**Kick-off memo: barber pole light for the shop wall**

Barbers want a sign that can be read from down the street. Shop fitters ask us for a wall-mounted barber pole: a lit, striped cylinder that turns, so that the stripes seem to climb. We plan 10,000 a year in the middle of the market. Cost matters, but the pole must look good at arm's length.

**Size and look**
- At most 760 mm high, 240 mm wide and 310 mm out from the wall.
- At least 300 mm of lit, turning stripe in view from the front and both sides.
- Gold ends in the traditional style. Nothing that moves may be within reach.
- At most 3.5 kg, so that one person can hang it.

**Running**
- 40 to 60 rpm, all day, six days a week.
- 220 to 240 V, 50 Hz, from a BS 1363 socket, at most 16 W.
- Light and rotation are switched separately. The socket and switches are in the dry.
- Electrical safety to EN 60598-1.

**Place**
- Indoors, or outdoors under a roof or canopy. Blown rain will reach it and must not collect inside. We claim no ingress rating.
- The wall is masonry. Installers use 5 mm screws in 8 mm plugs.

**Strength**
- 100 N pulling down on the pole, as when someone steadies a ladder against it.
- 100 N pushing sideways at mid-height.
- Neither may leave it bent.

**Service**
- The shop changes the light source with a screwdriver, with the pole still on the wall.

Processes and suppliers are open. Tooling is acceptable where 10,000 a year pays for it.

---

## What the wall and the street ask for

The mass is estimated at 3.0 kg, so a 100 N pull makes about 129 N hanging in front of the wall. The sideways push is worse, because it twists the mounting about a vertical line. These two cases size the arms, rail and brackets. The turning parts carry almost nothing.

## Getting moving stripes behind a still surface

**1. A drum turns inside a fixed clear tube.** Turning the outer tube would save a part, but would put the motion within reach. The tube is polycarbonate, 168 mm across with a 3 mm wall. It weighs π × 165 × 3 × 378 mm³ × 1.2 g/cm³ = 0.71 kg. Glass of that size would weigh 1.47 kg and take the pole to about 3.7 kg, over the limit.

**2. The lamp sets the height.** I take a standard 361 mm T8 LED tube, 24 V and 8 W. It shines over 331 mm, centred in a 358 mm window, and the pole is 690 mm high. The next common length, 438 mm, would add 77 mm and make 767 mm, which is too tall.

**3. The lamp stands still, hung from above.** A lamp that turned with the drum would need a slip ring. This one hangs on the axis from a plate in the upper collar, and the drum turns round it. The motor sits at the bottom, so the lamp can leave upwards without disturbing the drive.

## Turning a drum that nobody can reach

**4. A light drum.** It is 0.5 mm white PET film, 126 mm across and 418 mm long, with the stripes printed on it. The film weighs π × 125.5 × 0.5 × 418 mm³ × 1.38 g/cm³ = 114 g. With its two ABS wheels, bushing and rod the drum weighs about 1.5 N, which the motor's own bearing carries. The film clears the collars' ledges by 13 mm all round.

**5. A rod and two pegs, with no fixing screw.** A wheel screwed to the shaft would need a tool at the bottom of a 400 mm drum. Instead, a bushing with a D bore slips over the 7 mm shaft. A 3 mm steel rod, 132 mm long, is moulded across it and pushes two pegs under the lower wheel. The pegs sit 62 mm out, so they feel about a ninth of the force that dogs at 7 mm would. The drum goes on at any angle, because the pegs are pointed and slide off the rod.

**6. A loose upper bearing.** The upper wheel runs on an acetal sleeve with 0.7 to 0.8 mm of play on the diameter and 2 mm of end play. Film warmed by 40 K grows about 418 × 0.00007 × 40 = 1.2 mm, which leaves 0.8 mm for length tolerances, still to be added up. The pegs' straight part reaches 4 mm below the rod's axis, so a drum lifted by 2 mm is still driven.

**7. The motor is a bought geared synchronous unit:** 4 W, 50 rpm at 50 Hz, one direction only.

## Holding it off the wall

**8. One rail carries both ends.** Screwing each collar to the wall looks simpler. But a wall 3 mm out of flat over the 448 mm between the arms would open a tube seat by 3 / 448 × 168 = 1.1 mm. A stainless channel, 480 × 34 × 13 mm in 1.2 mm sheet, keeps the collars in line and hides the lamp cable.

**9. The arm is a flat web with a rib.**
- *Sideways:* each arm takes 50 N at 151 mm, or 7.6 N·m. The web is 36 mm wide and 4 mm thick, so the stress is 7,600 / 864 = 9 MPa.
- *Downwards:* the tube butts on a ledge in each collar, so neither collar can tilt alone. Each arm bends in an S: 64 N × 22 mm = 1.4 N·m. Web and rib are 13 mm deep at the foot (about 1,500 mm⁴), which gives about 9 MPa.
- Without the tube's help the second figure would pass 60 MPa and ABS would fail, so the tube seats are structural. How far their 1 mm of silicone gives must be worked out.

**10. Two backs close the channel.** An open channel twists easily. A 40 mm strip welded between its legs, between each foot and the nearest bracket, makes a closed box there.

**11. The brackets go up first.** Each is a strap of 5 mm S235 steel hidden in the rail, with an M8 stud and two slots for wall screws. The pole hangs on the studs, 190 mm apart, while a 13 mm spanner reaches the nuts through the 72 mm between rail and tube.

## Keeping mains and water apart

**12. Mains stays in the lower collar.** Cord clamp, terminal block, motor and LED driver all sit on one earthed steel plate. The driver's screws are 82 mm apart and the plate is 56 mm wide, so a cross strip is spot welded on to carry it. Only 24 V climbs the rail.

**13. Collars and domes are flame-retardant ABS.** The domes lap over the collars, and silicone fills the tube seats and the lower dome's seam. A rubber plug closes the upper collar's spare cable hole, and the lower dome has a 5 mm drain at its lowest point.

## Making 10,000 a year

- **Collars and domes:** injection moulded, with 3 mm general walls and draft, then coated gold (aluminium under tinted lacquer). One collar mould serves both ends, parted at the arm's web, with a slide for the side holes. One dome mould serves both ends, and the drain is drilled.
- **Wheels, rail caps and sleeve:** injection moulded. The sleeve is parted at its rim, so its journal has no seam. Its cross holes are drilled.
- **Bushing:** moulded over the rod, which lies in the parting face.
- **Plates, strip and brackets:** stamped and zinc plated, the brackets in 5 mm S235 and the rest in DC01. The plates have drawn, tapped collars, so the M3 screws in them need no loose nuts.
- **Rail and backs:** stamped 304. The rail's edges would cut the hands that hang the pole, so its blank is deburred before it is folded. The backs are laser welded in, and the rail's outside is polished.
- **Tube and drum:** the tube is sawn from extruded stock. The drum is die-cut film, rolled and seam welded.
- **Bought:** motor, lamp, socket, driver, M10 × 1 hollow bolt, terminals, clips, grommets, hole plug, fasteners, and the cord set with twin switch and fused plug.

## Order of assembly

1. Seat the tube in silicone in both collars. Press in the dome nuts and the hole plug, and fit the grommets.
2. Weld the backs into the rail, then fit its clips, grommet and caps. Screw the rail to both feet.
3. Build up the motor plate, slip on the bushing with its rod, and screw the plate into the lower collar from below.
4. Bond film and wheels on a mandrel. Lower the drum onto the bushing.
5. Build up the lamp plate with sleeve, socket and lamp. Lower it through the upper wheel's hub and screw it down.
6. Connect and test. Lay silicone round the lower dome's lip, then screw on both domes. The brackets go in the carton.

## Check against the brief

| Target | Verdict |
|---|---|
| Height 760 mm | Met: 690 mm |
| Width 240 mm | Met: 216 mm |
| Projection 310 mm | Met: 277 mm |
| 300 mm of lit stripe | Met: 331 mm lit in a 358 mm window |
| Gold ends | Met: collars and domes are coated gold |
| Moving parts out of reach | Met: all inside tube, collars and domes |
| 3.5 kg | Estimated at 3.0 kg; to be weighed |
| 40 to 60 rpm, all day | 50 rpm by rating; starting and life to be tested |
| 16 W, BS 1363 | Met: 13 W rated input (motor 4 W, lamp 8 W, driver loss 1 W), BS 1363 plug |
| 220 to 240 V, 50 Hz | Units rated at 230 V; both ends of the range to be tested |
| Separate switching | Met: two switches in the cord |
| Wall screws | Met: 5.5 mm slots |
| 100 N down | About 9 MPa in the arms, where ABS yields near 40 MPa; to be tested with the real tube seats |
| 100 N sideways | About 88 to 175 MPa in the bracket straps, which yield at 235 MPa; studs and the rail's open stretches not yet shown to hold, to be tested, see below |
| Lamp change by screwdriver | Met, with fingers holding the lamp clamp's loose nut; the lamp unit must rise 434 mm, so 330 mm must stay free above the pole |
| No water collecting | To be tested |
| EN 60598-1 | To be tested |
| Mid-market cost | Not costed |

**Weak spots I accept or must prove**
- The sideways push pulls each stud with 50 × 169 / 17 = 500 N. The strap spans 70 mm between its wall screws. Held tight at both ends, it bends with 500 × 70 / 8 = 4,400 N·mm, and the 12 × 5 mm left across the stud's hole sees 4,400 / 50 = 88 MPa. With loose ends that doubles to about 175 MPa, still under the 235 MPa at which S235 yields. A 2.5 mm strap of DC01 would see 350 MPa at best, and DC01 yields at 280 MPa or less. The stud is a plain one, only pressed in; it needs a head or a weld unless the press is shown to hold this pull and the nut's tightening. Each wall plug takes 250 N or more, to be checked for the masonry. Between each back and the nearest stud the rail is still an open channel for 50 mm. Twisted freely, it would see 3 × 50 × 156 / (57 × 1.2²) = 285 MPa in shear, and 304 yields at about 120 MPa. How far its held ends lower that must be worked out; if too little, the sheet must be thicker. This is the first test.
- The synchronous motor must start about 0.14 kg at 62 mm radius (5.4 × 10⁻⁴ kg·m²) at once; its maker must confirm that it can. The slack before the rod meets the pegs may help or may knock.
- There is no gasket, and the lower dome's lip faces up. Without the silicone in that seam and the plug in the upper collar, rain would get in beside and above the mains parts. What still gets in must leave by the drain, which also lets the pole breathe. A repair to the drive starts with cutting the silicone. The cord switch has no ingress rating.
- The foot nuts are loose, the socket can go in turned over, and the film's seam may show when lit. A new lamp can go in reversed too, so one that takes either polarity must be specified. The look at arm's length is to be judged on a lit sample.

design.py (build123d, millimetres) builds the pieces and their assembly, and ends with product, the parts list, where each made piece names the folder of its shop programs. Its other words: bodies: what moves as one, the first standing still; joins: how the copies of a body hold; joints: a tree, each at 0 in the pose drawn; cables: drawn only; order: each copy with the way it comes from, and how far; show: about six seconds of the product at work; stands: false if it is held, hung or bolted down; mounted: what a wall, door or bench holds; carries: the load of its use; yearly: how many are made in a year; spec: the ratings, loads, sizes and flows of such a product; turn: leaves its place by turning. Part 1 of 2:

FILE: design.py
"""Wall-mounted barber pole: a lit drum turns inside a clear tube between two gold caps."""
from math import asin, degrees, radians, tan

from build123d import *


HEIGHT = 690
EXPOSED = 358  # clear length between the collars
WALL = 3  # collar and dome
SHEET, PLATE_T = 1.2, 2  # sheet of the rail, and of its backs and the plates
DRAFT = 0.6
SLOPE = tan(radians(DRAFT))
M3_CLEAR, M4_CLEAR, M10_CLEAR = 3.4, 4.5, 10.5

# Outer tube and drum; the drum's stripes are print
TUBE_D, DRUM_D = 168, 126
TUBE_WALL, FILM = 3, 0.5

# Collar: heights run from its mouth toward the dome
NECK_R, NECK_H = 88.5, 14
STEP_R, STEP_ROUND = 93, 4
BAND_R, SHOULDER_R = 108, 16
BAND_WALL = 4
PARTING, SEAM, SEAM_GAP = 45, 65, 0.2
SEAT_R, SEAT_DEPTH, LEDGE_R = 85, 10, 76  # the seat leaves 1 mm round the tube for silicone
TONGUE_R, TONGUE_H, LAP_PLAY = 105.3, 2.5, 0.8  # half lap: it leaves the dome's rim half its wall
BOLT_R, WELL_D, WELL_FLOOR = 99.5, 12, 38
NUT_SEAT, NUT_GRIP = 42, 6.9  # hexagon in the well's floor, tight on the 7 mm flats of an M4 nut
RIM_R = BAND_R - (SEAM - PARTING) * SLOPE
BOSS_X, BOSS_Y, BOSS_D, PILOT_D, PILOT_DEPTH = 95, 22, 7, 2.8, 12  # plate bosses

# Arm and foot
RAIL_FACE = -156
FOOT_T, FOOT_W, FOOT_FROM, FOOT_TO = 4.5, 40, 18, 60
FOOT_SCREW_Y, FOOT_SCREW_H = 9.5, 24.5
WEB_T, WEB_W, WEB_FLARE, WEB_REACH = 4, 36, 15, 36  # the web's edge leaves the foot, and meets the band, at these angles
RIB_T, RIB_FROM, RIB_SWEEP = 3.5, 32, 120
ARM_BOSS_L = 13  # two screws from inside the rail hold the web itself
CABLE_H, CABLE_HOLE = 52, 10  # through foot and band: mains cord below, lamp feed above
FEED_X, FEED_Y, FEED_H, FEED_HOLE = -104, 32, 36.5, 6  # lamp feed below, plug above

# Dome: heights run from the seam
DOME_H = (HEIGHT - EXPOSED) / 2 - SEAM
DOME_R = 89.5
FLARE_R, FLARE_CENTRE = 28, (80.5, -5)
NOTCH_D, NOTCH_FLOOR = 10, 11
POST_D = 8.4  # reaches down to the collar's nut well
DRAIN_D = 5  # in the lower dome

# Wall rail
RAIL_L, RAIL_W, RAIL_DEPTH = 480, 34, 13
WALL_HOLE, WALL_PITCH = 11, 190
RAIL_BORE = RAIL_W - 2 * SHEET
BACK_L, BACK_PITCH = 40, 330  # two backs close the channel against twisting, between brackets and feet
RAIL_CAP_T = 1.5
RAIL_CAP_SKIRT, RAIL_CAP_HOLE, RAIL_FEED_HOLE = 3, 7, 8
RAIL_CLIP_Y, RAIL_CLIP_RISE, RAIL_CLIP_PITCH = 13.2, 2.9, 60  # hold the lamp feed in the corner, past each bracket
RAIL_CLIP_L, END_CLIP_GAP = 10, 2  # one more clip beyond each back holds the feed 5 mm off the back's cut edges

# Wall brackets go up first; the rail's two holes go over their M8 studs, and a spanner reaches the nuts from the side
BRACKET_L, BRACKET_W, BRACKET_T, BRACKET_TOP, BRACKET_CORNER = 90, 20, 5, 24, 4
BRACKET_RISE = RAIL_DEPTH - SHEET - BRACKET_T  # at 45 degrees
SLOT_PITCH, SLOT_W, SLOT_TRAVEL = 70, 5.5, 6  # for 5 mm screws in 8 mm plugs
WALL_STUD_D, WALL_STUD_L, WALL_WASHER_T = 8, 18, 1.6

# Plates and what they carry
PLATE_L, PLATE_W, PLATE_CORNER, PLATE_HOLE = 200, 56, 5, 4
TAP_D, TAP_H, STUD_D = 3, 1.3, 4
STRIP_X, STRIP_L, STRIP_W, JIG_HOLE = 58, 100, 24, 4
DRIVER_L, DRIVER_W, DRIVER_H, DRIVER_PITCH, DRIVER_EAR = 70, 32, 22, 82, 2
MOTOR_D, MOTOR_H, MOTOR_PITCH, MOTOR_EAR, MOTOR_BOSS = 50, 21, 58, 1, 12
SHAFT_D, SHAFT_FLAT, SHAFT_L = 7, 2.5, 15
BLOCK_X, BLOCK_W, BLOCK_SEAT, POLE_PITCH, POLE_H = -56, 18, 7, 10, 5
CONNECTOR_X = -46
GRIP_X, GRIP_PITCH, GRIP_H = -86, 18, 11
CLIP_X, CLIP_Y, CLIP_REACH, CLIP_R, CLIP_T = -72, 21, 10, 3, 2
EARTH_X, EARTH_Y = -34, 19
TAG_T, TAG_L, WASHER_T, MOTOR_WASHER_T = 0.8, 14, 0.5, 0.4
CORD_D, FEED_D, PINCH = 7.5, 3.5, 0.5  # rubber cord 4 x 1.0 mm2, and 24 V lamp feed 2 x 0.25 mm2; seals and clamps are so much smaller
GROMMET_RIM, GROMMET_LIP, FEED_BUSH_L = 1, 1.5, 10

# Drive: a straight rod, moulded into the bushing, pushes two pegs under the wheel, however the drum is put on
BUSH_D, BUSH_H, BUSH_BORE_DEPTH, BUSH_PLAY = 14, 17, 11, 0.15
SPIGOT_D, SPIGOT_H, SPIGOT_POINT, SPIGOT_RIB = 10.2, 6, 7, 2
ROD_D, ROD_L, ROD_H = 3, 132, 14
WHEEL_H, WHEEL_WALL, WHEEL_FLANGE_R, LEAD_IN = 12, 2, 64, 0.8
HUB_BORE, SPOKES, SPOKE_H, GLUE_GAP = 10.5, 3, 8, 0.25
PEG_R, PEG_D, PEG_L, PEG_POINT = 62.1, 3.5, 7, 3
JOURNAL_D, JOURNAL_PLAY, END_PLAY = 48, 0.5, 2  # the guide wheel runs on the lamp sleeve

# Lamp: T8 tube of the 14 W length, with G13 caps to IEC 60061-1
LAMP_L, LAMP_D, CAP_D, CAP_L = 361, 26, 25.8, 15
PIN_D, PIN_L, PIN_PITCH = 2.4, 7, 12.7
SOCKET_D, SOCKET_H, LUG_D, LUG_HOLE, LUG_CATCH = 25, 10, 4, 4.2, 0.6

# Lamp sleeve, on an M10 x 1 lamp thread: depths run down from the lamp plate
SLEEVE_WALL, SLEEVE_RIM_R, SLEEVE_SHOULDER, JOURNAL_END, SLEEVE_FLOOR = 2, 26.5, 5, 16, 24
SLIT, EAR_T, EAR_Y, CLAMP_Y = 3.5, 2.2, 22.5, 18.5
BOLT_D, BOLT_BORE, BOLT_L, BOLT_PITCH, BOLT_PROUD = 10, 7, 40, 1, 1.5
LAMP_NUT_FLATS, LAMP_NUT_H, LAMP_WASHER_T = 16, 5, 0.9

# Cord set with two switches and a BS 1363 plug
SWITCH_AT, SWITCH_L, SWITCH_H, ROCKER_PITCH = (-140, 190, 0), 70, 20, 24
PLUG_AT, PLUG_L, PLUG_H, PLUG_PITCH = (-70, 212, 0), 50, 22, 22.2

# Levels in the product
LOWER_MOUTH, UPPER_MOUTH = (HEIGHT - EXPOSED) / 2, (HEIGHT + EXPOSED) / 2
TUBE_L = EXPOSED + 2 * SEAT_DEPTH
PLATE_TOP = PARTING + PLATE_T
SHAFT_Z = LOWER_MOUTH - PLATE_TOP
BUSH_Z = SHAFT_Z + SHAFT_L - BUSH_BORE_DEPTH
LOWER_WHEEL_Z = BUSH_Z + BUSH_H
SLEEVE_Z = UPPER_MOUTH + PARTING
UPPER_WHEEL_Z = SLEEVE_Z - SLEEVE_SHOULDER - END_PLAY
DRUM_L = UPPER_WHEEL_Z - LOWER_WHEEL_Z - 2 * WHEEL_WALL
LAMP_Z = (HEIGHT - LAMP_L) / 2
LAMP_SEAT = SLEEVE_Z - LAMP_Z - LAMP_L
LUG_DEPTH, CLAMP_DEPTH = LAMP_SEAT - SOCKET_H / 2, LAMP_SEAT + CAP_L / 2

# Hole patterns
SIDES = (-1, 1)
BOLTS = [(0, s * BOLT_R) for s in SIDES]
BOSSES = [(a * BOSS_X, b * BOSS_Y) for a in SIDES for b in SIDES]
MOTOR_TAPS = [(s * MOTOR_PITCH / 2, 0) for s in SIDES]
BLOCK_TAPS = [(BLOCK_X, s * POLE_PITCH) for s in SIDES]
GRIP_TAPS = [(GRIP_X, s * GRIP_PITCH / 2) for s in SIDES]
LOWER_CLIP, UPPER_CLIP = (CLIP_X, CLIP_Y), (CLIP_X, -CLIP_REACH)
MOTOR_PLATE_TAPS = [*MOTOR_TAPS, *BLOCK_TAPS, *GRIP_TAPS, LOWER_CLIP]
LAMP_PLATE_TAPS = [UPPER_CLIP, (CONNECTOR_X, 0)]
DRIVER_TAPS = [(0, s * DRIVER_PITCH / 2) for s in SIDES]
POLES = [(k - 1.5) * POLE_PITCH for k in range(4)]  # light, motor, neutral, earth
LAMP_POLES = POLES[1:3]
END_HOLES = [(x, y, PLATE_HOLE) for x, y in BOSSES]
MOTOR_PLATE_HOLES = [(0, 0, MOTOR_BOSS + 0.5), (EARTH_X, EARTH_Y, STUD_D), (STRIP_X, 0, JIG_HOLE), *END_HOLES]
LAMP_PLATE_HOLES = [(0, 0, M10_CLEAR), *END_HOLES]
STRIP_HOLES = [(0, 0, JIG_HOLE)]
RAIL_HOLES = [  # across, along from the middle, diameter
    *[(0, s * WALL_PITCH / 2, WALL_HOLE) for s in SIDES],
    *[(a * FOOT_SCREW_Y, s * (EXPOSED / 2 + h), M4_CLEAR) for a in SIDES for s in SIDES for h in (FOOT_SCREW_H, PARTING)],
    (0, EXPOSED / 2 + CABLE_H, RAIL_FEED_HOLE),
]

UP = (Align.CENTER, Align.CENTER, Align.MIN)
DOWN = (Align.CENTER, Align.CENTER, Align.MAX)


def collar_room():
    """The collar's hollow on the dome's side, round its bosses."""
    ledge, top = SEAT_DEPTH + WALL, SEAM + TONGUE_H
    neck, step, band = NECK_R - WALL, STEP_R - WALL, BAND_R - BAND_WALL
    shoulder = PARTING - SHOULDER_R + BAND_WALL
    with BuildPart() as room:
        with BuildSketch(Plane.XZ):
            with BuildLine():
                Polyline((band, PARTING), (band + (top - PARTING) * SLOPE, top), (0, top), (0, ledge), (neck, ledge),
                         (step, ledge + 2 * WALL), (step + 0.2, shoulder), (BAND_R - SHOULDER_R, shoulder))
                RadiusArc((BAND_R - SHOULDER_R, shoulder), (band, PARTING), BAND_WALL - SHOULDER_R)
            make_face()
            fillet(vertices().group_by(Axis.Y)[0].sort_by(Axis.X)[-1], WALL / 2)
        revolve()
        # Walls of the nut wells and their pockets, and bosses for the plate
        with BuildSketch(Plane.XY.offset(WELL_FLOOR + 2)):
            with Locations(*BOLTS):
                Circle(WELL_D / 2 + 2)
        extrude(amount=shoulder - WELL_FLOOR - 3, taper=-DRAFT, mode=Mode.SUBTRACT)
        with BuildSketch(Plane.XY.offset(PARTING)):
            with Locations(*BOLTS):
                Circle(WELL_D / 2)
            with Locations(*BOSSES):
                Circle(BOSS_D / 2)
        extrude(amount=-SHOULDER_R, taper=-DRAFT, mode=Mode.SUBTRACT)
        with BuildSketch(Plane.XY.offset(PARTING)):
            with Locations(*BOSSES):
                Circle(PILOT_D / 2)
        extrude(amount=-PILOT_DEPTH, taper=DRAFT)
    return room.part


def collar_arm():
    """Flat web, swept rib and foot: moulded with the collar."""
    front, root = RAIL_FACE + FOOT_T, Vector(1.5 - BAND_R, 0).rotate(Axis.Z, -WEB_REACH)
    with BuildPart() as rib:
        with BuildSketch(Plane.XY.offset(PARTING)):
            with Locations((front - 1, 0)):
                Rectangle(1 - front - NECK_R - 2, RIB_T, align=(Align.MIN, Align.CENTER))
        extrude(amount=NECK_H - PARTING, taper=DRAFT)
        with Locations((front, 0, RIB_FROM - RIB_SWEEP)):
            Cylinder(RIB_SWEEP, 2 * RIB_T, rotation=(90, 0, 0), mode=Mode.SUBTRACT)
        fillet(rib.edges().sort_by(SortBy.LENGTH).filter_by(GeomType.LINE, reverse=True)[-2:], 1.2)
    with BuildPart() as web:
        with BuildSketch(Plane.XY.offset(PARTING)):
            with BuildLine():
                TangentArc((front - 1, WEB_W / 2), root, tangent=Vector(1, 0).rotate(Axis.Z, WEB_FLARE))
                Line((front - 1, 0), (front - 1, WEB_W / 2))
                Line(root, (root.X, 0))
                mirror(about=Plane.XZ)
            make_face()
        extrude(amount=WEB_T, dir=(0, 0, -1), taper=2)
        fillet(web.edges().group_by(Axis.Z)[0].filter_by(GeomType.LINE, reverse=True), 1.5)
    with BuildPart() as boss:  # lies on the web
        with Locations(Plane.YZ.offset(RAIL_FACE + 1)), Locations((FOOT_SCREW_Y, PARTING)):
            Cylinder(BOSS_D / 2, ARM_BOSS_L + 2, align=UP)
        fillet(boss.edges().sort_by(Axis.X)[-1], BOSS_D / 2 - 0.5)
    with BuildPart() as arm:
        for end in (FOOT_FROM, FOOT_TO):
            with BuildSketch(Plane.XY.offset(PARTING)):
                with Locations((RAIL_FACE, 0)):
                    Rectangle(2 * FOOT_T, FOOT_W)
            extrude(amount=end - PARTING, taper=DRAFT)
        ends = arm.edges().filter_by(Axis.X).group_by(Axis.Z)
        fillet(ends[0] + ends[-1], 2.5)
        split(bisect_by=Plane.YZ.offset(RAIL_FACE))
        add([web.part, rib.part, boss.part, mirror(boss.part, Plane.XZ, mode=Mode.PRIVATE)])
    return arm.part


def make_collar():
    neck, step = NECK_R + NECK_H * SLOPE, (STEP_R, NECK_H + STEP_ROUND)
    shoulder, rim = (STEP_R + 0.2, PARTING - SHOULDER_R), SEAM - SEAM_GAP
    with BuildPart() as collar:
        with BuildSketch(Plane.XZ):
            with BuildLine():
                Polyline((BAND_R, PARTING), (RIM_R, rim), (TONGUE_R, rim), (TONGUE_R - 0.1, SEAM + TONGUE_H),
                         (LEDGE_R, SEAM + TONGUE_H), (LEDGE_R, SEAT_DEPTH), (SEAT_R - 0.2, SEAT_DEPTH), (SEAT_R, 0), (NECK_R, 0), (neck, NECK_H))
                RadiusArc((neck, NECK_H), step, -STEP_ROUND - 1)
                Line(step, shoulder)
                RadiusArc(shoulder, (BAND_R, PARTING), -SHOULDER_R - 0.5)
            make_face()
            chamfer(vertices().group_by(Axis.Y)[0], 0.6)
        revolve()
        add(collar_arm())
        add(collar_room(), mode=Mode.SUBTRACT)
        with BuildSketch(Plane.XY.offset(NECK_H)):
            with Locations(*BOLTS):
                Circle(WELL_D / 2 + 0.2)
        extrude(amount=WELL_FLOOR - NECK_H, taper=DRAFT, mode=Mode.SUBTRACT)
        with BuildSketch(Plane.XY.offset(WELL_FLOOR)):
            with Locations(*BOLTS):
                RegularPolygon(NUT_GRIP / 2, 6, major_radius=False)
        extrude(amount=NUT_SEAT - WELL_FLOOR, mode=Mode.SUBTRACT)
        with Locations(*[(x, y, NUT_SEAT) for x, y in BOLTS]):
            Cylinder(M4_CLEAR / 2, WALL, align=UP, mode=Mode.SUBTRACT)
        add(collar_side_holes(), mode=Mode.SUBTRACT)
    return collar.part


def collar_side_holes():
    """All that is cored from behind the foot: screw holes and cable ways."""
    reach = -RAIL_FACE - BOSS_X
    with BuildPart() as holes:
        with Locations(Plane.YZ.offset(RAIL_FACE)):
            with Locations(*[(s * FOOT_SCREW_Y, FOOT_SCREW_H) for s in SIDES]):
                Cylinder(M4_CLEAR / 2, FOOT_T, align=UP)
            with Locations((0, CABLE_H)):
                Cone(CABLE_HOLE / 2 + 0.5, CABLE_HOLE / 2 + 0.5 - reach * SLOPE, reach, align=UP)
            with Locations((FEED_Y, FEED_H)):
                Cylinder(FEED_HOLE / 2, reach + FEED_HOLE, align=UP)
        with BuildSketch(Plane.YZ.offset(RAIL_FACE)):
            with Locations(*[(s * FOOT_SCREW_Y, PARTING) for s in SIDES]):
                Circle(PILOT_D / 2 + 0.1)
        extrude(amount=ARM_BOSS_L, taper=DRAFT)
    return holes.part


def dome_form(inset):
    """Ball and flared rim, so far inside the outer skin."""
    with BuildPart() as form:
        with BuildSketch(Plane.XZ):
            with Locations((0, DOME_H - DOME_R)):
                Circle(DOME_R - inset)
            with Locations(FLARE_CENTRE):
                Circle(FLARE_R - inset)
            Rectangle(RIM_R, DOME_H + 1, align=Align.MIN, mode=Mode.INTERSECT)
        revolve()
    return form.part


def dome_room():
    """The dome's hollow, round the seats of its screws."""
    with BuildPart() as room:
        Cylinder(TONGUE_R + LAP_PLAY, TONGUE_H, align=UP)
        fillet(room.edges().sort_by(Axis.Z)[-1], LAP_PLAY)
        add(dome_form(WALL))
        with BuildSketch(Plane.XY.offset(NOTCH_FLOOR - WALL)):
            with Locations(*BOLTS):
                Circle(NOTCH_D / 2 + 2)
        extrude(amount=NOTCH_FLOOR, taper=-DRAFT, mode=Mode.SUBTRACT)
        with BuildSketch(Plane.XY.offset(TONGUE_H)):
            with PolarLocations(BOLT_R + POST_D / 2, 2, start_angle=90):
                SlotCenterToCenter(POST_D, POST_D)
        extrude(amount=NOTCH_FLOOR - TONGUE_H, taper=-DRAFT, mode=Mode.SUBTRACT)
    return room.part


def dome_screw_holes():
    with BuildPart() as holes:
        with BuildSketch(Plane.XY.offset(PARTING - SEAM)):
            with Locations(*BOLTS):
                Circle(M4_CLEAR / 2)
        extrude(amount=SEAM - PARTING + NOTCH_FLOOR, taper=-DRAFT)
    return holes.part


def make_upper_dome():
    with BuildPart() as dome:
        add(dome_form(0))
        add(dome_room(), mode=Mode.SUBTRACT)
        with BuildSketch(Plane.XY.offset(TONGUE_H)):
            with Locations(*BOLTS):
                Circle(POST_D / 2 - 0.1)
        extrude(amount=PARTING - SEAM - TONGUE_H, taper=DRAFT)
        with BuildSketch(Plane.XY.offset(NOTCH_FLOOR)):
            with Locations(*BOLTS):
                Circle(NOTCH_D / 2)
        extrude(amount=NOTCH_FLOOR, taper=-DRAFT, mode=Mode.SUBTRACT)
        add(dome_screw_holes(), mode=Mode.SUBTRACT)
    return dome.part


def make_lower_dome():
    """The same moulding, with a drain at its lowest point."""
    with BuildPart() as dome:
        add(make_upper_dome())
        Hole(DRAIN_D / 2)
    return dome.part


def make_outer_tube():
    with BuildPart() as tube:
        with BuildSketch():
            Circle(TUBE_D / 2)
            Circle(TUBE_D / 2 - TUBE_WALL, mode=Mode.SUBTRACT)
        extrude(amount=TUBE_L)
    return tube.part


def make_drum():
    """Translucent film, rolled and seam welded; its printed stripes are left off."""
    with BuildPart() as drum:
        with BuildSketch():
            Circle(DRUM_D / 2)
            Circle(DRUM_D / 2 - FILM, mode=Mode.SUBTRACT)
        extrude(amount=DRUM_L)
    return drum.part


def make_wall_rail():
    """A channel with its face at x = 0 and its legs to the wall."""
    with BuildPart() as rail:
        with BuildSketch() as section:
            Rectangle(RAIL_DEPTH, RAIL_W, align=(Align.MAX, Align.CENTER))
            fillet(section.vertices().group_by(Axis.X)[-1], 2 * SHEET)
            with Locations((-SHEET - RAIL_DEPTH, 0)):
                RectangleRounded(2 * RAIL_DEPTH, RAIL_W - 2 * SHEET, SHEET, mode=Mode.SUBTRACT)
        extrude(amount=RAIL_L / 2, both=True)
        with BuildSketch(Plane.YZ):
            for y, z, d in RAIL_HOLES:
                with Locations((y, z)):
                    Circle(d / 2)
        extrude(amount=-SHEET, mode=Mode.SUBTRACT)
    return rail.part


def make_rail_cap():
    """Closes an end of the rail; its hole keeps the lamp feed off the steel's edge."""
    depth = RAIL_DEPTH - SHEET - GLUE_GAP
    with BuildPart() as cap:
        with BuildSketch() as flange:
            Rectangle(RAIL_DEPTH, RAIL_W, align=(Align.MAX, Align.CENTER))
            fillet(flange.vertices().group_by(Axis.X)[-1], 2 * SHEET)
        extrude(amount=RAIL_CAP_T, taper=DRAFT)
        with Locations((depth / 2 - RAIL_DEPTH, 0)):
            Hole(RAIL_CAP_HOLE / 2)
        with BuildSketch():
            with Locations((depth / 2 - RAIL_DEPTH, 0)):
                RectangleRounded(depth, RAIL_BORE - 2 * GLUE_GAP, SHEET)
                RectangleRounded(depth - 2 * SHEET, RAIL_BORE - 2 * GLUE_GAP - 2 * SHEET, SHEET / 2, mode=Mode.SUBTRACT)
        extrude(amount=-RAIL_CAP_SKIRT, taper=DRAFT)
    return cap.part


def make_wall_bracket():
    """A strap with two slots; its raised middle carries the stud and bears inside the rail's face."""
    foot, top = BRACKET_T / 2, BRACKET_T / 2 + BRACKET_RISE
    half = [(BRACKET_TOP / 2, top), (BRACKET_TOP / 2 + BRACKET_RISE, foot), (BRACKET_L / 2, foot)]
    with BuildPart() as bracket:
        with BuildSketch(Plane.XZ):
            with BuildLine():
                FilletPolyline(*[(-x, z) for x, z in reversed(half)], *half, radius=1.5 * BRACKET_T)
            trace(line_width=BRACKET_T)
        extrude(amount=BRACKET_W / 2, both=True)
        ends = bracket.edges().filter_by(Axis.Z).group_by(Axis.X)
        fillet(ends[0] + ends[-1], BRACKET_CORNER)
        with BuildSketch():
            Circle(WALL_STUD_D / 2)
            with GridLocations(SLOT_PITCH, 0, 2, 1):
                SlotCenterToCenter(SLOT_TRAVEL, SLOT_W)
        extrude(amount=RAIL_DEPTH, mode=Mode.SUBTRACT)
    return bracket.part

def pierced_plate(length, width, holes=(), taps=()):
    """A flat stamping with plain holes and drawn M3 collars on its underside."""
    with BuildPart() as plate:
        with BuildSketch():
            RectangleRounded(length, width, PLATE_CORNER)
            for x, y, d in holes:
                with Locations((x, y)):
                    Circle(d / 2, mode=Mode.SUBTRACT)
        extrude(amount=PLATE_T)
        for tap in taps:
            with Locations(tap):
                Cylinder((TAP_D + PLATE_T) / 2, TAP_H, align=DOWN)
                Hole(TAP_D / 2)
    return plate.part


def make_rail_back():
    return pierced_plate(RAIL_BORE, BACK_L)


def make_motor_plate():
    return pierced_plate(PLATE_L, PLATE_W, MOTOR_PLATE_HOLES, MOTOR_PLATE_TAPS)


def make_lamp_plate():
    return pierced_plate(PLATE_L, PLATE_W, LAMP_PLATE_HOLES, LAMP_PLATE_TAPS)


def make_cross_strip():
    return pierced_plate(STRIP_W, STRIP_L, STRIP_HOLES, DRIVER_TAPS)

def hub_bore(bore, hub_h):
    with BuildPart() as room:
        Cone(bore / 2 + hub_h * SLOPE, bore / 2, hub_h, align=UP)
        Cone(bore / 2 + LEAD_IN, bore / 2, LEAD_IN, align=UP)
    return room.part


def spoked_wheel(bore, hub_h):
    """Flange, rim with a lead-in for the film, spokes and a chamfered hub."""
    rim, hub, lean = DRUM_D / 2 - FILM - GLUE_GAP, bore / 2 + WHEEL_WALL, WHEEL_H * SLOPE
    with BuildPart() as wheel:
        with BuildSketch(Plane.XZ):
            Polygon((rim - WHEEL_WALL, 0), (WHEEL_FLANGE_R, 0), (WHEEL_FLANGE_R, WHEEL_WALL), (rim, WHEEL_WALL), (rim - lean, WHEEL_H - 3 * LEAD_IN),
                    (rim - LEAD_IN, WHEEL_H), (rim - WHEEL_WALL + lean, WHEEL_H), align=None)
        revolve()
        Cone(hub + LEAD_IN / 2, hub, hub_h, align=UP)
        with BuildSketch():
            with PolarLocations(hub - 1, SPOKES, start_angle=90):
                Rectangle(rim - hub, WHEEL_WALL, align=(Align.MIN, Align.CENTER))
        extrude(amount=SPOKE_H, taper=DRAFT)
        add(hub_bore(bore, hub_h), mode=Mode.SUBTRACT)
    return wheel.part


def make_drum_wheel():
    """Rests on the bushing; its pointed pegs slide off the drive rod if they land on it."""
    with BuildPart() as peg:
        with BuildSketch(Plane.XZ):
            Polygon((0, 0), (0, -PEG_L - PEG_POINT), (0.3, -PEG_L - PEG_POINT), (PEG_D / 2 - PEG_L * SLOPE, -PEG_L), (PEG_D / 2, 0), align=None)
        revolve()
    with BuildPart() as wheel:
        add(spoked_wheel(HUB_BORE, WHEEL_H))
        with PolarLocations(PEG_R, 2, start_angle=degrees(asin((ROD_D + PEG_D) / 2 / PEG_R))):
            add(peg.part)
    return wheel.part


def make_guide_wheel():
    """Runs on the lamp sleeve; lamp and clamp are drawn out through its hub, and the drum stays in place."""
    return spoked_wheel(JOURNAL_D + JOURNAL_PLAY, SPOKE_H)


def make_motor_bushing():
    top = BUSH_H + SPIGOT_H
    with BuildPart() as bushing:
        # Spigot: four ribs that run to a point and find the wheel's hub
        with BuildSketch(Plane.XZ):
            Polygon((0, BUSH_H), (SPIGOT_D / 2, BUSH_H), (SPIGOT_D / 2 - SPIGOT_H * SLOPE, top), (0.5, top + SPIGOT_POINT), (0, top + SPIGOT_POINT), align=None)
        revolve()
        with BuildSketch(Plane.XY.offset(BUSH_H)):
            Rectangle(BUSH_D, SPIGOT_RIB)
            Rectangle(SPIGOT_RIB, BUSH_D)
        extrude(amount=SPIGOT_H + SPIGOT_POINT, taper=DRAFT, mode=Mode.INTERSECT)
        # Body, and a cross on it that holds the rod and carries the hub
        Cone(BUSH_D / 2 - ROD_H * SLOPE, BUSH_D / 2, ROD_H, align=UP)
        with BuildSketch(Plane.XY.offset(ROD_H)):
            Rectangle(BUSH_D, 2 * ROD_D)
            Rectangle(SPIGOT_RIB + 0.2, BUSH_D)
            Circle(BUSH_D / 2, mode=Mode.INTERSECT)
        extrude(amount=BUSH_H - ROD_H, taper=DRAFT)
        # D bore, a slip fit on the motor's 7 mm shaft: the flat drives, the floor carries the drum
        with BuildSketch(Plane.XY.offset(BUSH_BORE_DEPTH)):
            Circle((SHAFT_D + BUSH_PLAY) / 2)
            split(bisect_by=Plane.YZ.offset(SHAFT_FLAT + BUSH_PLAY / 2), keep=Keep.BOTTOM)
        extrude(amount=-BUSH_BORE_DEPTH, taper=-DRAFT, mode=Mode.SUBTRACT)
        with Locations((0, 0, ROD_H)):
            add(make_drive_rod(), mode=Mode.SUBTRACT)
    return bushing.part


def make_drive_rod():
    with BuildPart() as rod:
        Cylinder(ROD_D / 2, ROD_L, rotation=(0, 90, 0))
    return rod.part


def sleeve_room():
    """The hollow behind the journal, round the boss for the hollow bolt."""
    rim, journal, boss = SLEEVE_RIM_R - SLEEVE_WALL, JOURNAL_D / 2 - SLEEVE_WALL, M10_CLEAR / 2 + SLEEVE_WALL
    step, floor = SLEEVE_SHOULDER - SLEEVE_WALL, SLEEVE_FLOOR - SLEEVE_WALL - 0.5
    with BuildPart() as room:
        with BuildSketch(Plane.XZ):
            Polygon((boss, 0), (rim, 0), (rim - 0.1, step), (journal, step), (journal - 0.2, JOURNAL_END - 1), (LAMP_D / 2 + SLEEVE_WALL, floor), (boss + 0.3, floor), align=None)
        revolve()
    return room.part


def sleeve_moulding():
    journal, bore, end = JOURNAL_D / 2, CAP_D / 2, LAMP_SEAT + CAP_L
    with BuildPart() as sleeve:
        # Two ears for the clamp screw
        with BuildSketch(Plane.XY.offset(end)):
            with Locations((0, LAMP_D / 2)), GridLocations(SLIT + EAR_T, 0, 2, 1):
                Rectangle(EAR_T, EAR_Y - LAMP_D / 2, align=(Align.CENTER, Align.MIN))
        extrude(amount=JOURNAL_END - end, taper=-DRAFT)
        chamfer(sleeve.edges().filter_by(Axis.X).group_by(Axis.Z)[-1].group_by(Axis.Y)[-1], 3)
        # Shoulder and journal for the guide wheel, a cone that leads it on, and the slit tube for socket and lamp cap
        with BuildSketch(Plane.XZ):
            Polygon((0, 0), (SLEEVE_RIM_R, 0), (SLEEVE_RIM_R - 0.1, SLEEVE_SHOULDER), (journal, SLEEVE_SHOULDER), (journal - 0.15, JOURNAL_END),
                    (bore + SLEEVE_WALL + 0.6, SLEEVE_FLOOR + 1), (bore + SLEEVE_WALL + 0.2, end), (0, end), align=None)
        revolve()
        with BuildSketch(Plane.XY.offset(end)):
            Rectangle(SLIT, CLAMP_Y, align=(Align.CENTER, Align.MIN))
        extrude(amount=SLEEVE_FLOOR + 2 - end, taper=DRAFT, mode=Mode.SUBTRACT)
        # The bore fits the cap at its seat; the screw draws the mouth in
        with BuildSketch(Plane.XZ):
            Polygon((0, 0), (M10_CLEAR / 2, 0), (M10_CLEAR / 2 + SLEEVE_FLOOR * SLOPE, SLEEVE_FLOOR), (bore - (LAMP_SEAT - SLEEVE_FLOOR) * SLOPE, SLEEVE_FLOOR),
                    (bore + (CAP_L - LEAD_IN) * SLOPE, end - LEAD_IN), (bore + LEAD_IN, end), (0, end), align=None)
        revolve(mode=Mode.SUBTRACT)
        # A hexagon holds the nut, and its rim backs the socket
        with BuildSketch(Plane.XY.offset(SLEEVE_FLOOR)):
            RegularPolygon(LAMP_NUT_FLATS / 2 + 1.7, 6, major_radius=False)
            RegularPolygon(LAMP_NUT_FLATS / 2 + 0.1, 6, major_radius=False, mode=Mode.SUBTRACT)
        extrude(amount=LAMP_SEAT - SOCKET_H - SLEEVE_FLOOR, taper=DRAFT)
        add(sleeve_room(), mode=Mode.SUBTRACT)
    return sleeve.part


def make_lamp_sleeve():
    """A slit clamp, done up finger tight on the lamp's G13 cap; the socket's lugs snap into two holes behind it."""
    with BuildPart() as sleeve:
        add(sleeve_moulding())
        with BuildSketch(Plane.YZ):
            with Locations((0, LUG_DEPTH)):
                Circle(LUG_HOLE / 2)
            with Locations((CLAMP_Y, CLAMP_DEPTH)):
                Circle(M3_CLEAR / 2)
        extrude(amount=JOURNAL_D / 2, both=True, mode=Mode.SUBTRACT)
    return sleeve.part


# Bought units


def make_motor():
    with BuildPart() as motor:
        Cylinder(MOTOR_D / 2, MOTOR_H, align=UP)
        fillet(motor.edges().sort_by(Axis.Z)[-1], 2)
        with BuildSketch():
            SlotCenterToCenter(MOTOR_PITCH, 9)
            with Locations(*MOTOR_TAPS):
                Circle(M3_CLEAR / 2, mode=Mode.SUBTRACT)
        extrude(amount=MOTOR_EAR)
        Cylinder(MOTOR_BOSS / 2, 1.5, align=DOWN)
        Cylinder(SHAFT_D / 2 + 0.03, 16, mode=Mode.SUBTRACT)
    return motor.part


def make_motor_shaft():
    with BuildPart() as shaft:
        with BuildSketch():
            Circle(SHAFT_D / 2)
            split(bisect_by=Plane.YZ.offset(SHAFT_FLAT), keep=Keep.BOTTOM)
        extrude(amount=SHAFT_L)
        Cylinder(SHAFT_D / 2, 8, align=DOWN)
    return shaft.part


def make_led_tube():
    with BuildPart() as lamp:
        Cylinder(CAP_D / 2, LAMP_L, align=UP)
        with Locations((0, 0, CAP_L)):
            Cylinder(LAMP_D / 2, LAMP_L - 2 * CAP_L, align=UP)
        with Locations((0, 0, -PIN_L), (0, 0, LAMP_L)), GridLocations(PIN_PITCH, 0, 2, 1):
            Cylinder(PIN_D / 2, PIN_L, align=UP)
    return lamp.part


def make_lamp_socket():
    with BuildPart() as socket:
        with Locations((0, 0, SOCKET_H / 2)):  # two sprung lugs
            Cylinder(LUG_D / 2, CAP_D + 2 * LUG_CATCH, rotation=(0, 90, 0))
        chamfer(socket.edges().filter_by(GeomType.CIRCLE), LUG_CATCH)
        Cylinder(SOCKET_D / 2, SOCKET_H, align=UP)
        with GridLocations(PIN_PITCH, 0, 2, 1):
            Cylinder(PIN_D / 2, PIN_L + 1, align=UP, mode=Mode.SUBTRACT)
    return socket.part


def make_hollow_bolt():
    with BuildPart() as bolt:
        Cylinder(BOLT_D / 2, BOLT_L, align=UP)
        Hole(BOLT_BORE / 2)
        chamfer(bolt.edges().filter_by(GeomType.CIRCLE), 0.4)
    return bolt.part


def make_led_driver():
    with BuildPart() as driver:
        Box(DRIVER_W, DRIVER_L, DRIVER_H, align=UP)
        fillet(driver.edges().filter_by(Axis.Z), 3)
        with BuildSketch():
            SlotCenterToCenter(DRIVER_PITCH, 12, rotation=90)
            with Locations(*DRIVER_TAPS):
                Circle(M3_CLEAR / 2, mode=Mode.SUBTRACT)
        extrude(amount=DRIVER_EAR)
    return driver.part


def make_terminal_block(poles, screws):
    with BuildPart() as block:
        Box(BLOCK_W, len(poles) * POLE_PITCH - 2, 2 * BLOCK_SEAT, align=UP)
        with Locations(*[(0, y, 2 * BLOCK_SEAT) for y in screws]):
            CounterBoreHole(M3_CLEAR / 2, 3.2, BLOCK_SEAT)
        with Locations(*[(s * BLOCK_W / 2, y, POLE_H) for s in SIDES for y in poles]):
            Cylinder(1.5, 4, rotation=(0, 90, 0), mode=Mode.SUBTRACT)
        with Locations(*[(s * BLOCK_W / 4, y, 2 * BLOCK_SEAT) for s in SIDES for y in poles]):
            Hole(1.7, 3)
    return block.part


def make_cord_grip():
    with BuildPart() as grip:  # its two jaws are drawn as one
        with BuildSketch():
            SlotCenterToCenter(GRIP_PITCH, 8, rotation=90)
            with GridLocations(0, GRIP_PITCH, 1, 2):
                Circle(M3_CLEAR / 2, mode=Mode.SUBTRACT)
        extrude(amount=GRIP_H)
        with Locations((0, 0, CABLE_H - PLATE_TOP)):
            Cylinder((CORD_D - PINCH) / 2, 8, rotation=(0, 90, 0), mode=Mode.SUBTRACT)
    return grip.part


def make_feed_clip():
    with BuildPart() as clip:
        with BuildSketch(Plane.YZ):
            with Locations((-4, 0)):
                Rectangle(CLIP_REACH + 4, CLIP_T, align=Align.MIN)
            with Locations((CLIP_REACH, CLIP_R)):
                RectangleRounded(2 * CLIP_R, 2 * CLIP_R, CLIP_R - 1)
                Circle((FEED_D - PINCH) / 2, mode=Mode.SUBTRACT)
        extrude(amount=4, both=True)
        Hole(M3_CLEAR / 2)
    return clip.part


def make_rail_clip():
    with BuildPart() as clip:
        with BuildSketch(Plane.YZ):
            with Locations((1, 0)):
                Rectangle(9, 1, align=(Align.MAX, Align.MIN))
            with Locations((0, RAIL_CLIP_RISE)):
                Circle(RAIL_CLIP_RISE - 0.5)
                Circle((FEED_D - PINCH) / 2, mode=Mode.SUBTRACT)
        extrude(amount=RAIL_CLIP_L / 2, both=True)
    return clip.part


def make_feed_bush():
    with BuildPart() as bush:
        Cylinder(FEED_HOLE / 2, FEED_BUSH_L, align=UP)
        Hole((FEED_D - PINCH) / 2)
    return bush.part


def make_hole_plug():
    with BuildPart() as plug:  # drawn as pressed in
        Cylinder(FEED_HOLE / 2, FEED_BUSH_L, align=UP)
    return plug.part


def make_grommet(hole, wall, bore):
    with BuildPart() as grommet:
        Cylinder(hole / 2, wall, align=UP)
        with Locations((0, 0, -GROMMET_LIP), (0, 0, wall)):
            Cylinder(hole / 2 + GROMMET_RIM, GROMMET_LIP, align=UP)
        Cylinder(hole / 2 - GROMMET_LIP, wall + GROMMET_LIP, align=UP, mode=Mode.SUBTRACT)
        Hole(bore / 2)
    return grommet.part


def make_earth_tag():
    with BuildPart() as tag:
        with BuildSketch():
            Circle(4)
            Rectangle(TAG_L, 4, align=(Align.MIN, Align.CENTER))
            Circle(STUD_D / 2 + 0.15, mode=Mode.SUBTRACT)
        extrude(amount=TAG_T)
    return tag.part


def make_washer(bore, outside, thickness):
    with BuildPart() as washer:  # toothed ones are drawn plain
        Cylinder(outside / 2, thickness, align=UP)
        Hole(bore / 2)
    return washer.part


def make_cord_switch():
    with BuildPart() as switch:
        Box(32, SWITCH_L, SWITCH_H, align=UP)
        fillet(switch.edges(), 5)
        with Locations((0, 0, SWITCH_H)), GridLocations(0, ROCKER_PITCH, 1, 2):
            Box(16, 11, 6, rotation=(0, 10, 0))
    return switch.part


def make_plug():
    with BuildPart() as plug:
        with BuildSketch():
            RectangleRounded(PLUG_L, PLUG_L, 10)
        extrude(amount=PLUG_H)
        fillet(plug.edges().group_by(Axis.Z)[0], 4)
        with Locations((0, 0, PLUG_H)):
            with Locations(*[(s * PLUG_PITCH / 2, PLUG_PITCH / 2) for s in SIDES]):
                Box(6.4, 4, 18, align=UP)
            with Locations((0, -PLUG_PITCH / 2)):
                Box(4, 8, 23, align=UP)
    return plug.part


# Standard fasteners


def make_screw(d, length, head_d, head_h, point=0):
    with BuildPart() as screw:
        Cylinder(head_d / 2, head_h, align=UP)
        fillet(screw.edges().sort_by(Axis.Z)[-1], head_h / 2)
        with BuildSketch(Plane.XY.offset(head_h)):
            Rectangle(d, d / 4)
            Rectangle(d / 4, d)
        extrude(amount=-head_h / 2, mode=Mode.SUBTRACT)
        Cylinder(d / 2, length, align=DOWN)
        if point:
            chamfer(screw.edges().sort_by(Axis.Z)[0], point)
    return screw.part


def make_foot_screw():
    """Button head with a hexagon socket: a key fits between foot and collar."""
    with BuildPart() as screw:
        Cylinder(3.8, 2.2, align=UP)
        fillet(screw.edges().sort_by(Axis.Z)[-1], 1.9)
        with BuildSketch(Plane.XY.offset(2.2)):
            RegularPolygon(1.25, 6, major_radius=False)
        extrude(amount=-1.5, mode=Mode.SUBTRACT)
        Cylinder(2, 12, align=DOWN)
    return screw.part


def make_nut(d, flats, height):
    with BuildPart() as nut:
        with BuildSketch():
            RegularPolygon(flats / 2, 6, major_radius=False)
            Circle(d / 2, mode=Mode.SUBTRACT)
        extrude(amount=height)
    return nut.part


def make_stud(d, length):
    with BuildPart() as stud:
        Cylinder(d / 2, length, align=UP)
    return stud.part


# Places: both collars are measured from their mouths
UPPER = Pos(0, 0, UPPER_MOUTH)
LOWER = Pos(0, 0, LOWER_MOUTH) * Rot(180, 0, 0)
ENDS = (LOWER, UPPER)
FLIP, OUTWARD, TO_WALL = Rot(180, 0, 0), Rot(0, 90, 0), Rot(0, -90, 0)
FOOT_SEAT = RAIL_FACE + FOOT_T - (PARTING - FOOT_SCREW_H) * SLOPE
RAIL_BACK = RAIL_FACE - SHEET
EARTH_POINT = LOWER * Pos(EARTH_X, EARTH_Y, PLATE_TOP)
CLIPS = (LOWER * Pos(*LOWER_CLIP, PLATE_TOP), UPPER * Pos(*UPPER_CLIP, PLATE_TOP))
SLEEVE = Pos(0, 0, SLEEVE_Z) * FLIP
CLAMP = SLEEVE * Pos(0, CLAMP_Y, CLAMP_DEPTH) * OUTWARD
EAR_FACE = SLIT / 2 + EAR_T + CAP_L / 2 * SLOPE
HANGER_LEVELS = [HEIGHT / 2 + s * WALL_PITCH / 2 for s in SIDES]
HANGERS = [Pos(RAIL_FACE, 0, z) * OUTWARD for z in HANGER_LEVELS]
END_CLIP_REACH = (BACK_PITCH + BACK_L + RAIL_CLIP_L) / 2 + END_CLIP_GAP
CORNER_CLIPS = [(-RAIL_CLIP_Y, z + s * RAIL_CLIP_PITCH / 2) for z in HANGER_LEVELS for s in SIDES]
RAIL_CLIPS = [(0, HEIGHT / 2 - END_CLIP_REACH), *CORNER_CLIPS, (0, HEIGHT / 2 + END_CLIP_REACH)]  # across, level

if __name__ == "__main__":
    collar, back, cap, bracket = make_collar(), make_rail_back(), make_rail_cap(), make_wall_bracket()
    clip, rail_clip = make_feed_clip(), make_rail_clip()
    dome_screw, foot_screw = make_screw(4, 40, 8, 3.1), make_foot_screw()
    tapping_screw = make_screw(3.5, 13, 6.6, 2.9, point=1.4)
    short_screw, long_screw, grip_screw = (make_screw(3, length, 5.6, 2.4) for length in (6, 12, 16))
    lock_nut, lamp_nut, wall_nut = make_nut(4, 7, 5), make_nut(BOLT_D, LAMP_NUT_FLATS, LAMP_NUT_H), make_nut(WALL_STUD_D, 13, 6.8)
    motor_washer, wall_washer = make_washer(3.2, 6, MOTOR_WASHER_T), make_washer(8.4, 16, WALL_WASHER_T)
    wall_stud = make_stud(WALL_STUD_D, WALL_STUD_L)
    assembly = Compound(children=[
        Pos(RAIL_FACE, 0, HEIGHT / 2) * make_wall_rail(),  # Wall rail-1
        *[Plane.YZ.location * Pos(0, (HEIGHT + s * BACK_PITCH) / 2, RAIL_FACE - RAIL_DEPTH) * back for s in SIDES],  # Rail back
        *[end * Pos(RAIL_FACE, 0, (RAIL_L - EXPOSED) / 2) * cap for end in ENDS],  # Rail cap
        *[Pos(RAIL_BACK, y, z) * TO_WALL * Rot(0, 0, 180) * rail_clip for y, z in RAIL_CLIPS],  # Rail clip
        *[place * Pos(0, 0, -RAIL_DEPTH) * bracket for place in HANGERS],  # Wall bracket
        *[place * Pos(0, 0, -SHEET - BRACKET_T) * wall_stud for place in HANGERS],  # Wall stud
        *[place * wall_washer for place in HANGERS],  # Wall washer
        *[place * Pos(0, 0, WALL_WASHER_T) * wall_nut for place in HANGERS],  # Wall nut
        *[end * collar for end in ENDS],  # Collar
        LOWER * Pos(0, 0, SEAM) * make_lower_dome(),  # Lower dome-1
        UPPER * Pos(0, 0, SEAM) * make_upper_dome(),  # Upper dome-1
        Pos(0, 0, LOWER_MOUTH - SEAT_DEPTH) * make_outer_tube(),  # Outer tube-1
        Pos(0, 0, LOWER_WHEEL_Z + WHEEL_WALL) * make_drum(),  # Drum-1
        Pos(0, 0, LOWER_WHEEL_Z) * make_drum_wheel(),  # Drum wheel-1
        Pos(0, 0, UPPER_WHEEL_Z) * FLIP * make_guide_wheel(),  # Guide wheel-1
        LOWER * Pos(0, 0, PARTING) * make_motor_plate(),  # Motor plate-1
        LOWER * Pos(0, 0, PLATE_TOP) * make_motor(),  # Motor-1
        Pos(0, 0, SHAFT_Z) * make_motor_shaft(),  # Motor shaft-1
        Pos(0, 0, BUSH_Z) * make_motor_bushing(),  # Motor bushing-1
        Pos(0, 0, BUSH_Z + ROD_H) * make_drive_rod(),  # Drive rod-1
        LOWER * Pos(STRIP_X, 0, PLATE_TOP) * make_cross_strip(),  # Cross strip-1
        LOWER * Pos(STRIP_X, 0, PLATE_TOP + PLATE_T) * make_led_driver(),  # LED driver-1
        UPPER * Pos(0, 0, PARTING) * make_lamp_plate(),  # Lamp plate-1
        SLEEVE * make_lamp_sleeve(),  # Lamp sleeve-1
        Pos(0, 0, SLEEVE_Z - SLEEVE_FLOOR - LAMP_NUT_H - BOLT_PROUD) * make_hollow_bolt(),  # Hollow bolt-1
        *[place * lamp_nut for place in (SLEEVE * Pos(0, 0, SLEEVE_FLOOR), UPPER * Pos(0, 0, PLATE_TOP + LAMP_WASHER_T))],  # Lamp nut
        UPPER * Pos(0, 0, PLATE_TOP) * make_washer(M10_CLEAR, 18, LAMP_WASHER_T),  # Lamp washer-1
        Pos(0, 0, LAMP_Z) * make_led_tube(),  # LED tube-1
        Pos(0, 0, LAMP_Z + LAMP_L) * make_lamp_socket(),  # Lamp socket-1
        CLAMP * Pos(0, 0, EAR_FACE) * long_screw,  # Clamp screw-1
        CLAMP * FLIP * Pos(0, 0, EAR_FACE) * make_nut(3, 5.5, 2.4),  # Clamp nut-1
        UPPER * Pos(CONNECTOR_X, 0, PLATE_TOP) * make_terminal_block(LAMP_POLES, [0]),  # Lamp connector-1

        LOWER * Pos(BLOCK_X, 0, PLATE_TOP) * make_terminal_block(POLES, [y for _, y in BLOCK_TAPS]),  # Terminal block-1
        LOWER * Pos(GRIP_X, 0, PLATE_TOP) * make_cord_grip(),  # Cord grip-1
        UPPER * Pos(RAIL_BACK, 0, CABLE_H) * OUTWARD * make_grommet(RAIL_FEED_HOLE, SHEET, 6),  # Rail grommet-1
        LOWER * Pos(-BAND_R, 0, CABLE_H) * OUTWARD * make_grommet(CABLE_HOLE, BAND_WALL, CORD_D - PINCH),  # Cord grommet-1
        UPPER * Pos(-BAND_R, 0, CABLE_H) * OUTWARD * make_grommet(CABLE_HOLE, BAND_WALL, FEED_D - PINCH),  # Feed grommet-1
        LOWER * Pos(FEED_X, FEED_Y, FEED_H) * OUTWARD * make_feed_bush(),  # Feed bush-1
        UPPER * Pos(FEED_X, FEED_Y, FEED_H) * OUTWARD * make_hole_plug(),  # Hole plug-1
        *[place * clip for place in CLIPS],  # Feed clip
        *[place * Pos(0, 0, CLIP_T) * short_screw for place in CLIPS],  # Clip screw
        EARTH_POINT * Pos(0, 0, -PLATE_T) * make_stud(STUD_D, 10),  # Earth stud-1
        EARTH_POINT * make_washer(4.3, 8, WASHER_T),  # Toothed washer-1
        EARTH_POINT * Pos(0, 0, WASHER_T) * make_earth_tag(),  # Earth tag-1

        EARTH_POINT * Pos(0, 0, WASHER_T + TAG_T) * make_nut(4, 7, 3.2),  # Earth nut-1
        *[end * Pos(FOOT_SEAT, s * FOOT_SCREW_Y, FOOT_SCREW_H) * OUTWARD * foot_screw for end in ENDS for s in SIDES],  # Foot screw
        *[end * Pos(RAIL_BACK, s * FOOT_SCREW_Y, FOOT_SCREW_H) * TO_WALL * lock_nut for end in ENDS for s in SIDES],  # Foot nut
        *[end * Pos(RAIL_BACK, s * FOOT_SCREW_Y, PARTING) * TO_WALL * tapping_screw for end in ENDS for s in SIDES],  # Arm screw
        *[end * Pos(x, y, SEAM + NOTCH_FLOOR) * dome_screw for end in ENDS for x, y in BOLTS],  # Dome screw
        *[end * Pos(x, y, NUT_SEAT) * FLIP * lock_nut for end in ENDS for x, y in BOLTS],  # Dome nut
        *[end * Pos(x, y, PLATE_TOP) * tapping_screw for end in ENDS for x, y in BOSSES],  # Plate screw
        *[LOWER * Pos(x, y, PLATE_TOP + MOTOR_EAR) * motor_washer for x, y in MOTOR_TAPS],  # Motor washer
        *[LOWER * Pos(x, y, PLATE_TOP + MOTOR_EAR + MOTOR_WASHER_T) * short_screw for x, y in MOTOR_TAPS],  # Motor screw
        *[LOWER * Pos(STRIP_X, y, PLATE_TOP + PLATE_T + DRIVER_EAR) * short_screw for _, y in DRIVER_TAPS],  # Driver screw
        *[LOWER * Pos(x, y, PLATE_TOP + BLOCK_SEAT) * long_screw for x, y in BLOCK_TAPS],  # Block screw
        UPPER * Pos(CONNECTOR_X, 0, PLATE_TOP + BLOCK_SEAT) * long_screw,  # Block screw-3
        *[LOWER * Pos(x, y, PLATE_TOP + GRIP_H) * grip_screw for x, y in GRIP_TAPS],  # Grip screw
        Pos(SWITCH_AT) * make_cord_switch(),  # Cord switch-1
        Pos(PLUG_AT) * make_plug(),  # Plug-1
    ])


def low(x, y, h):
    """A point of the lower collar, in the product."""
    return (x, -y, LOWER_MOUTH - h)


def high(x, y, h):
    """A point of the upper collar, in the product."""
    return (x, y, UPPER_MOUTH + h)


def cable(d, colour, *points):
    """A cable that runs smoothly through the points."""
    ways = [(Vector(b) - Vector(a)).normalized() for a, b in zip([points[0], *points[:-1]], [*points[1:], points[-1]])]
    return {"d": d, "finish": f"{colour} plastic", "through": [["frame", p, way] for p, way in zip(points, ways)]}


def copies(name, first, last):
    return [f"{name}-{k}" for k in range(first, last + 1)]


def put(names, way, travel):
    return {"put": [names] if isinstance(names, str) else names, "from": way, "travel": travel}


ABOVE, BELOW, FRONT, BEHIND = (0, 0, 1), (0, 0, -1), (1, 0, 0), (-1, 0, 0)
LIGHT, MOTOR, NEUTRAL, EARTH = POLES
INLET, OUTLET, ENTRY_H = BLOCK_X - BLOCK_W / 2 + 2, BLOCK_X + BLOCK_W / 2 - 2, PLATE_TOP + POLE_H
CHANNEL, CLIP_H, DRIVER_LEAD_H = RAIL_FACE - RAIL_DEPTH + 6, PLATE_TOP + CLIP_R, PLATE_TOP + PLATE_T + DRIVER_H / 2
MOTOR_UNIT = "geared synchronous motor 230 V 4 W 50 rpm, one way, 7 mm D shaft"

# Mains stays in the lower collar. The 24 V lamp feed leaves beside the lower arm, loops into the rail's cap and climbs through the clips
FEED = [low(30, 50, 56), low(-30, 42, 53), *[low(CLIP_X + x, CLIP_Y + CLIP_REACH, CLIP_H) for x in (4, -4)], low(-85, FEED_Y, 43),
        low(FEED_X + FEED_BUSH_L + 1, FEED_Y, FEED_H), low(FEED_X, FEED_Y, FEED_H), low(-114, 33.5, 37), low(-125, 34, 42), low(-134, 29, 51),
        low(-143, 22, 61), low(-153, 15, 67), low(-161, 6, 66), low(CHANNEL, 0, 61), low(CHANNEL, -2, 51), low(CHANNEL + 1, 0, 36),
        *[(RAIL_BACK - RAIL_CLIP_RISE, y, z + s * RAIL_CLIP_L / 2) for y, z in RAIL_CLIPS for s in SIDES],
        high(CHANNEL, 0, 28), high(CHANNEL - 4, 0, 40), high(CHANNEL - 0.5, 0, 49), high(RAIL_FACE, 0, CABLE_H + 0.5),
        high(-BAND_R, 0, CABLE_H), *[high(CLIP_X + x, 0, CLIP_H) for x in (-4, 6)]]
CABLES = [
    # Plug to switches: live, neutral and earth; the 1.5 m cord is drawn short
    cable(CORD_D, "black", (PLUG_AT[0], PLUG_AT[1] + PLUG_L / 2, 10), (-70, 255, 8), (-105, 280, 4), (-140, 250, 8), (SWITCH_AT[0], SWITCH_AT[1] + SWITCH_L / 2, 10)),
    # Switches to the terminal block, in one wide bend under the lower arm: two switched lives, neutral and earth
    cable(CORD_D, "black", (SWITCH_AT[0], SWITCH_AT[1] - SWITCH_L / 2, 10), (-140, 138, 13), (-140, 118, 32), (-140, 102, 66), (-139, 72, 100),
          low(-138, -30, 55), low(-134, -14, 53), low(-124, -4, CABLE_H), low(-BAND_R - 2, 0, CABLE_H), low(-BAND_R + BAND_WALL + 2, 0, CABLE_H), low(GRIP_X, 0, CABLE_H), low(GRIP_X + 6, 0, CABLE_H)),
    *[cable(2.4, colour, low(GRIP_X + 4, 0, CABLE_H), low(INLET - 7, y, ENTRY_H), low(INLET, y, ENTRY_H)) for y, colour in zip(POLES, ("brown", "red", "blue", "green"))],
    # Motor leads, and the driver's round the motor
    *[cable(1.8, colour, low(OUTLET, y, ENTRY_H), low(-40, y, ENTRY_H + 2), low(-MOTOR_D / 2 + 0.5, y, ENTRY_H + 7)) for y, colour in ((MOTOR, "red"), (NEUTRAL, "blue"))],
    *[cable(1.8, colour, low(OUTLET, y, ENTRY_H), low(-43, y, ENTRY_H + 3), low(-36, -26, ENTRY_H + 9), low(0, -46, 58), low(STRIP_X + side - 6, -48, DRIVER_LEAD_H),
            low(STRIP_X + side, -DRIVER_L / 2, DRIVER_LEAD_H)) for y, side, colour in ((LIGHT, -8, "brown"), (NEUTRAL, 8, "blue"))],
    # Earth to the motor plate
    cable(2.4, "green", low(OUTLET, EARTH, ENTRY_H), low(-42, EARTH + 3, ENTRY_H + 3), low(-30, 28, ENTRY_H + 2), low(EARTH_X + TAG_L - 2, EARTH_Y, PLATE_TOP + WASHER_T + TAG_T + 0.5)),
    *[cable(d, "black", low(STRIP_X + side, DRIVER_L / 2, DRIVER_LEAD_H), low(STRIP_X + side - 6, 48, DRIVER_LEAD_H), *FEED, high(CONNECTOR_X - BLOCK_W / 2 - 4, y, ENTRY_H),
            high(CONNECTOR_X - BLOCK_W / 2 + 2, y, ENTRY_H)) for d, side, y in zip((FEED_D, 1.2), (-8, 8), LAMP_POLES)],
    # Socket leads, from the connector down the hollow bolt
    *[cable(1.6, colour, high(CONNECTOR_X + BLOCK_W / 2 - 2, y, ENTRY_H), high(-28, y, ENTRY_H + 2), high(-8, y / 3, 64), high(0, y / 4, 56), high(0, y / 4, PARTING),
            (0, y / 4, SLEEVE_Z - SLEEVE_FLOOR - LAMP_NUT_H), (0, y / 2, LAMP_Z + LAMP_L + SOCKET_H)) for y, colour in zip(LAMP_POLES, ("red", "black"))],
]

product = {
    "name": "Wall-mounted rotating barber pole",
    "yearly": 10000,
    "pieces": {
        "Wall rail": {"folder": "wall_rail", "material": "stainless steel 304", "finish": "polished stainless steel"},
        "Rail back": {"folder": "rail_back", "material": "stainless steel 304", "finish": "stainless steel"},
        "Rail cap": {"folder": "rail_cap", "material": "ABS", "finish": "black plastic"},
        "Wall bracket": {"folder": "wall_bracket", "material": "mild steel S235", "finish": "zinc steel"},
        "Collar": {"folder": "collar", "material": "ABS V0", "finish": "gold"},  # all gold is aluminium under tinted lacquer
        "Upper dome": {"folder": "upper_dome", "material": "ABS V0", "finish": "gold"},
        "Lower dome": {"folder": "lower_dome", "material": "ABS V0", "finish": "gold"},
        "Outer tube": {"folder": "outer_tube", "material": "PC", "finish": "clear"},
        "Drum": {"folder": "drum", "material": "PET", "finish": "opal white plastic"},
        "Drum wheel": {"folder": "drum_wheel", "material": "ABS", "finish": "white plastic"},
        "Guide wheel": {"folder": "guide_wheel", "material": "ABS", "finish": "white plastic"},
        "Motor plate": {"folder": "motor_plate", "material": "steel DC01", "finish": "zinc steel"},
        "Lamp plate": {"folder": "lamp_plate", "material": "steel DC01", "finish": "zinc steel"},
        "Cross strip": {"folder": "cross_strip", "material": "steel DC01", "finish": "zinc steel"},
        "Motor bushing": {"folder": "motor_bushing", "material": "ABS", "finish": "white plastic"},
        "Drive rod": {"folder": "drive_rod", "material": "mild steel S235", "finish": "zinc steel"},
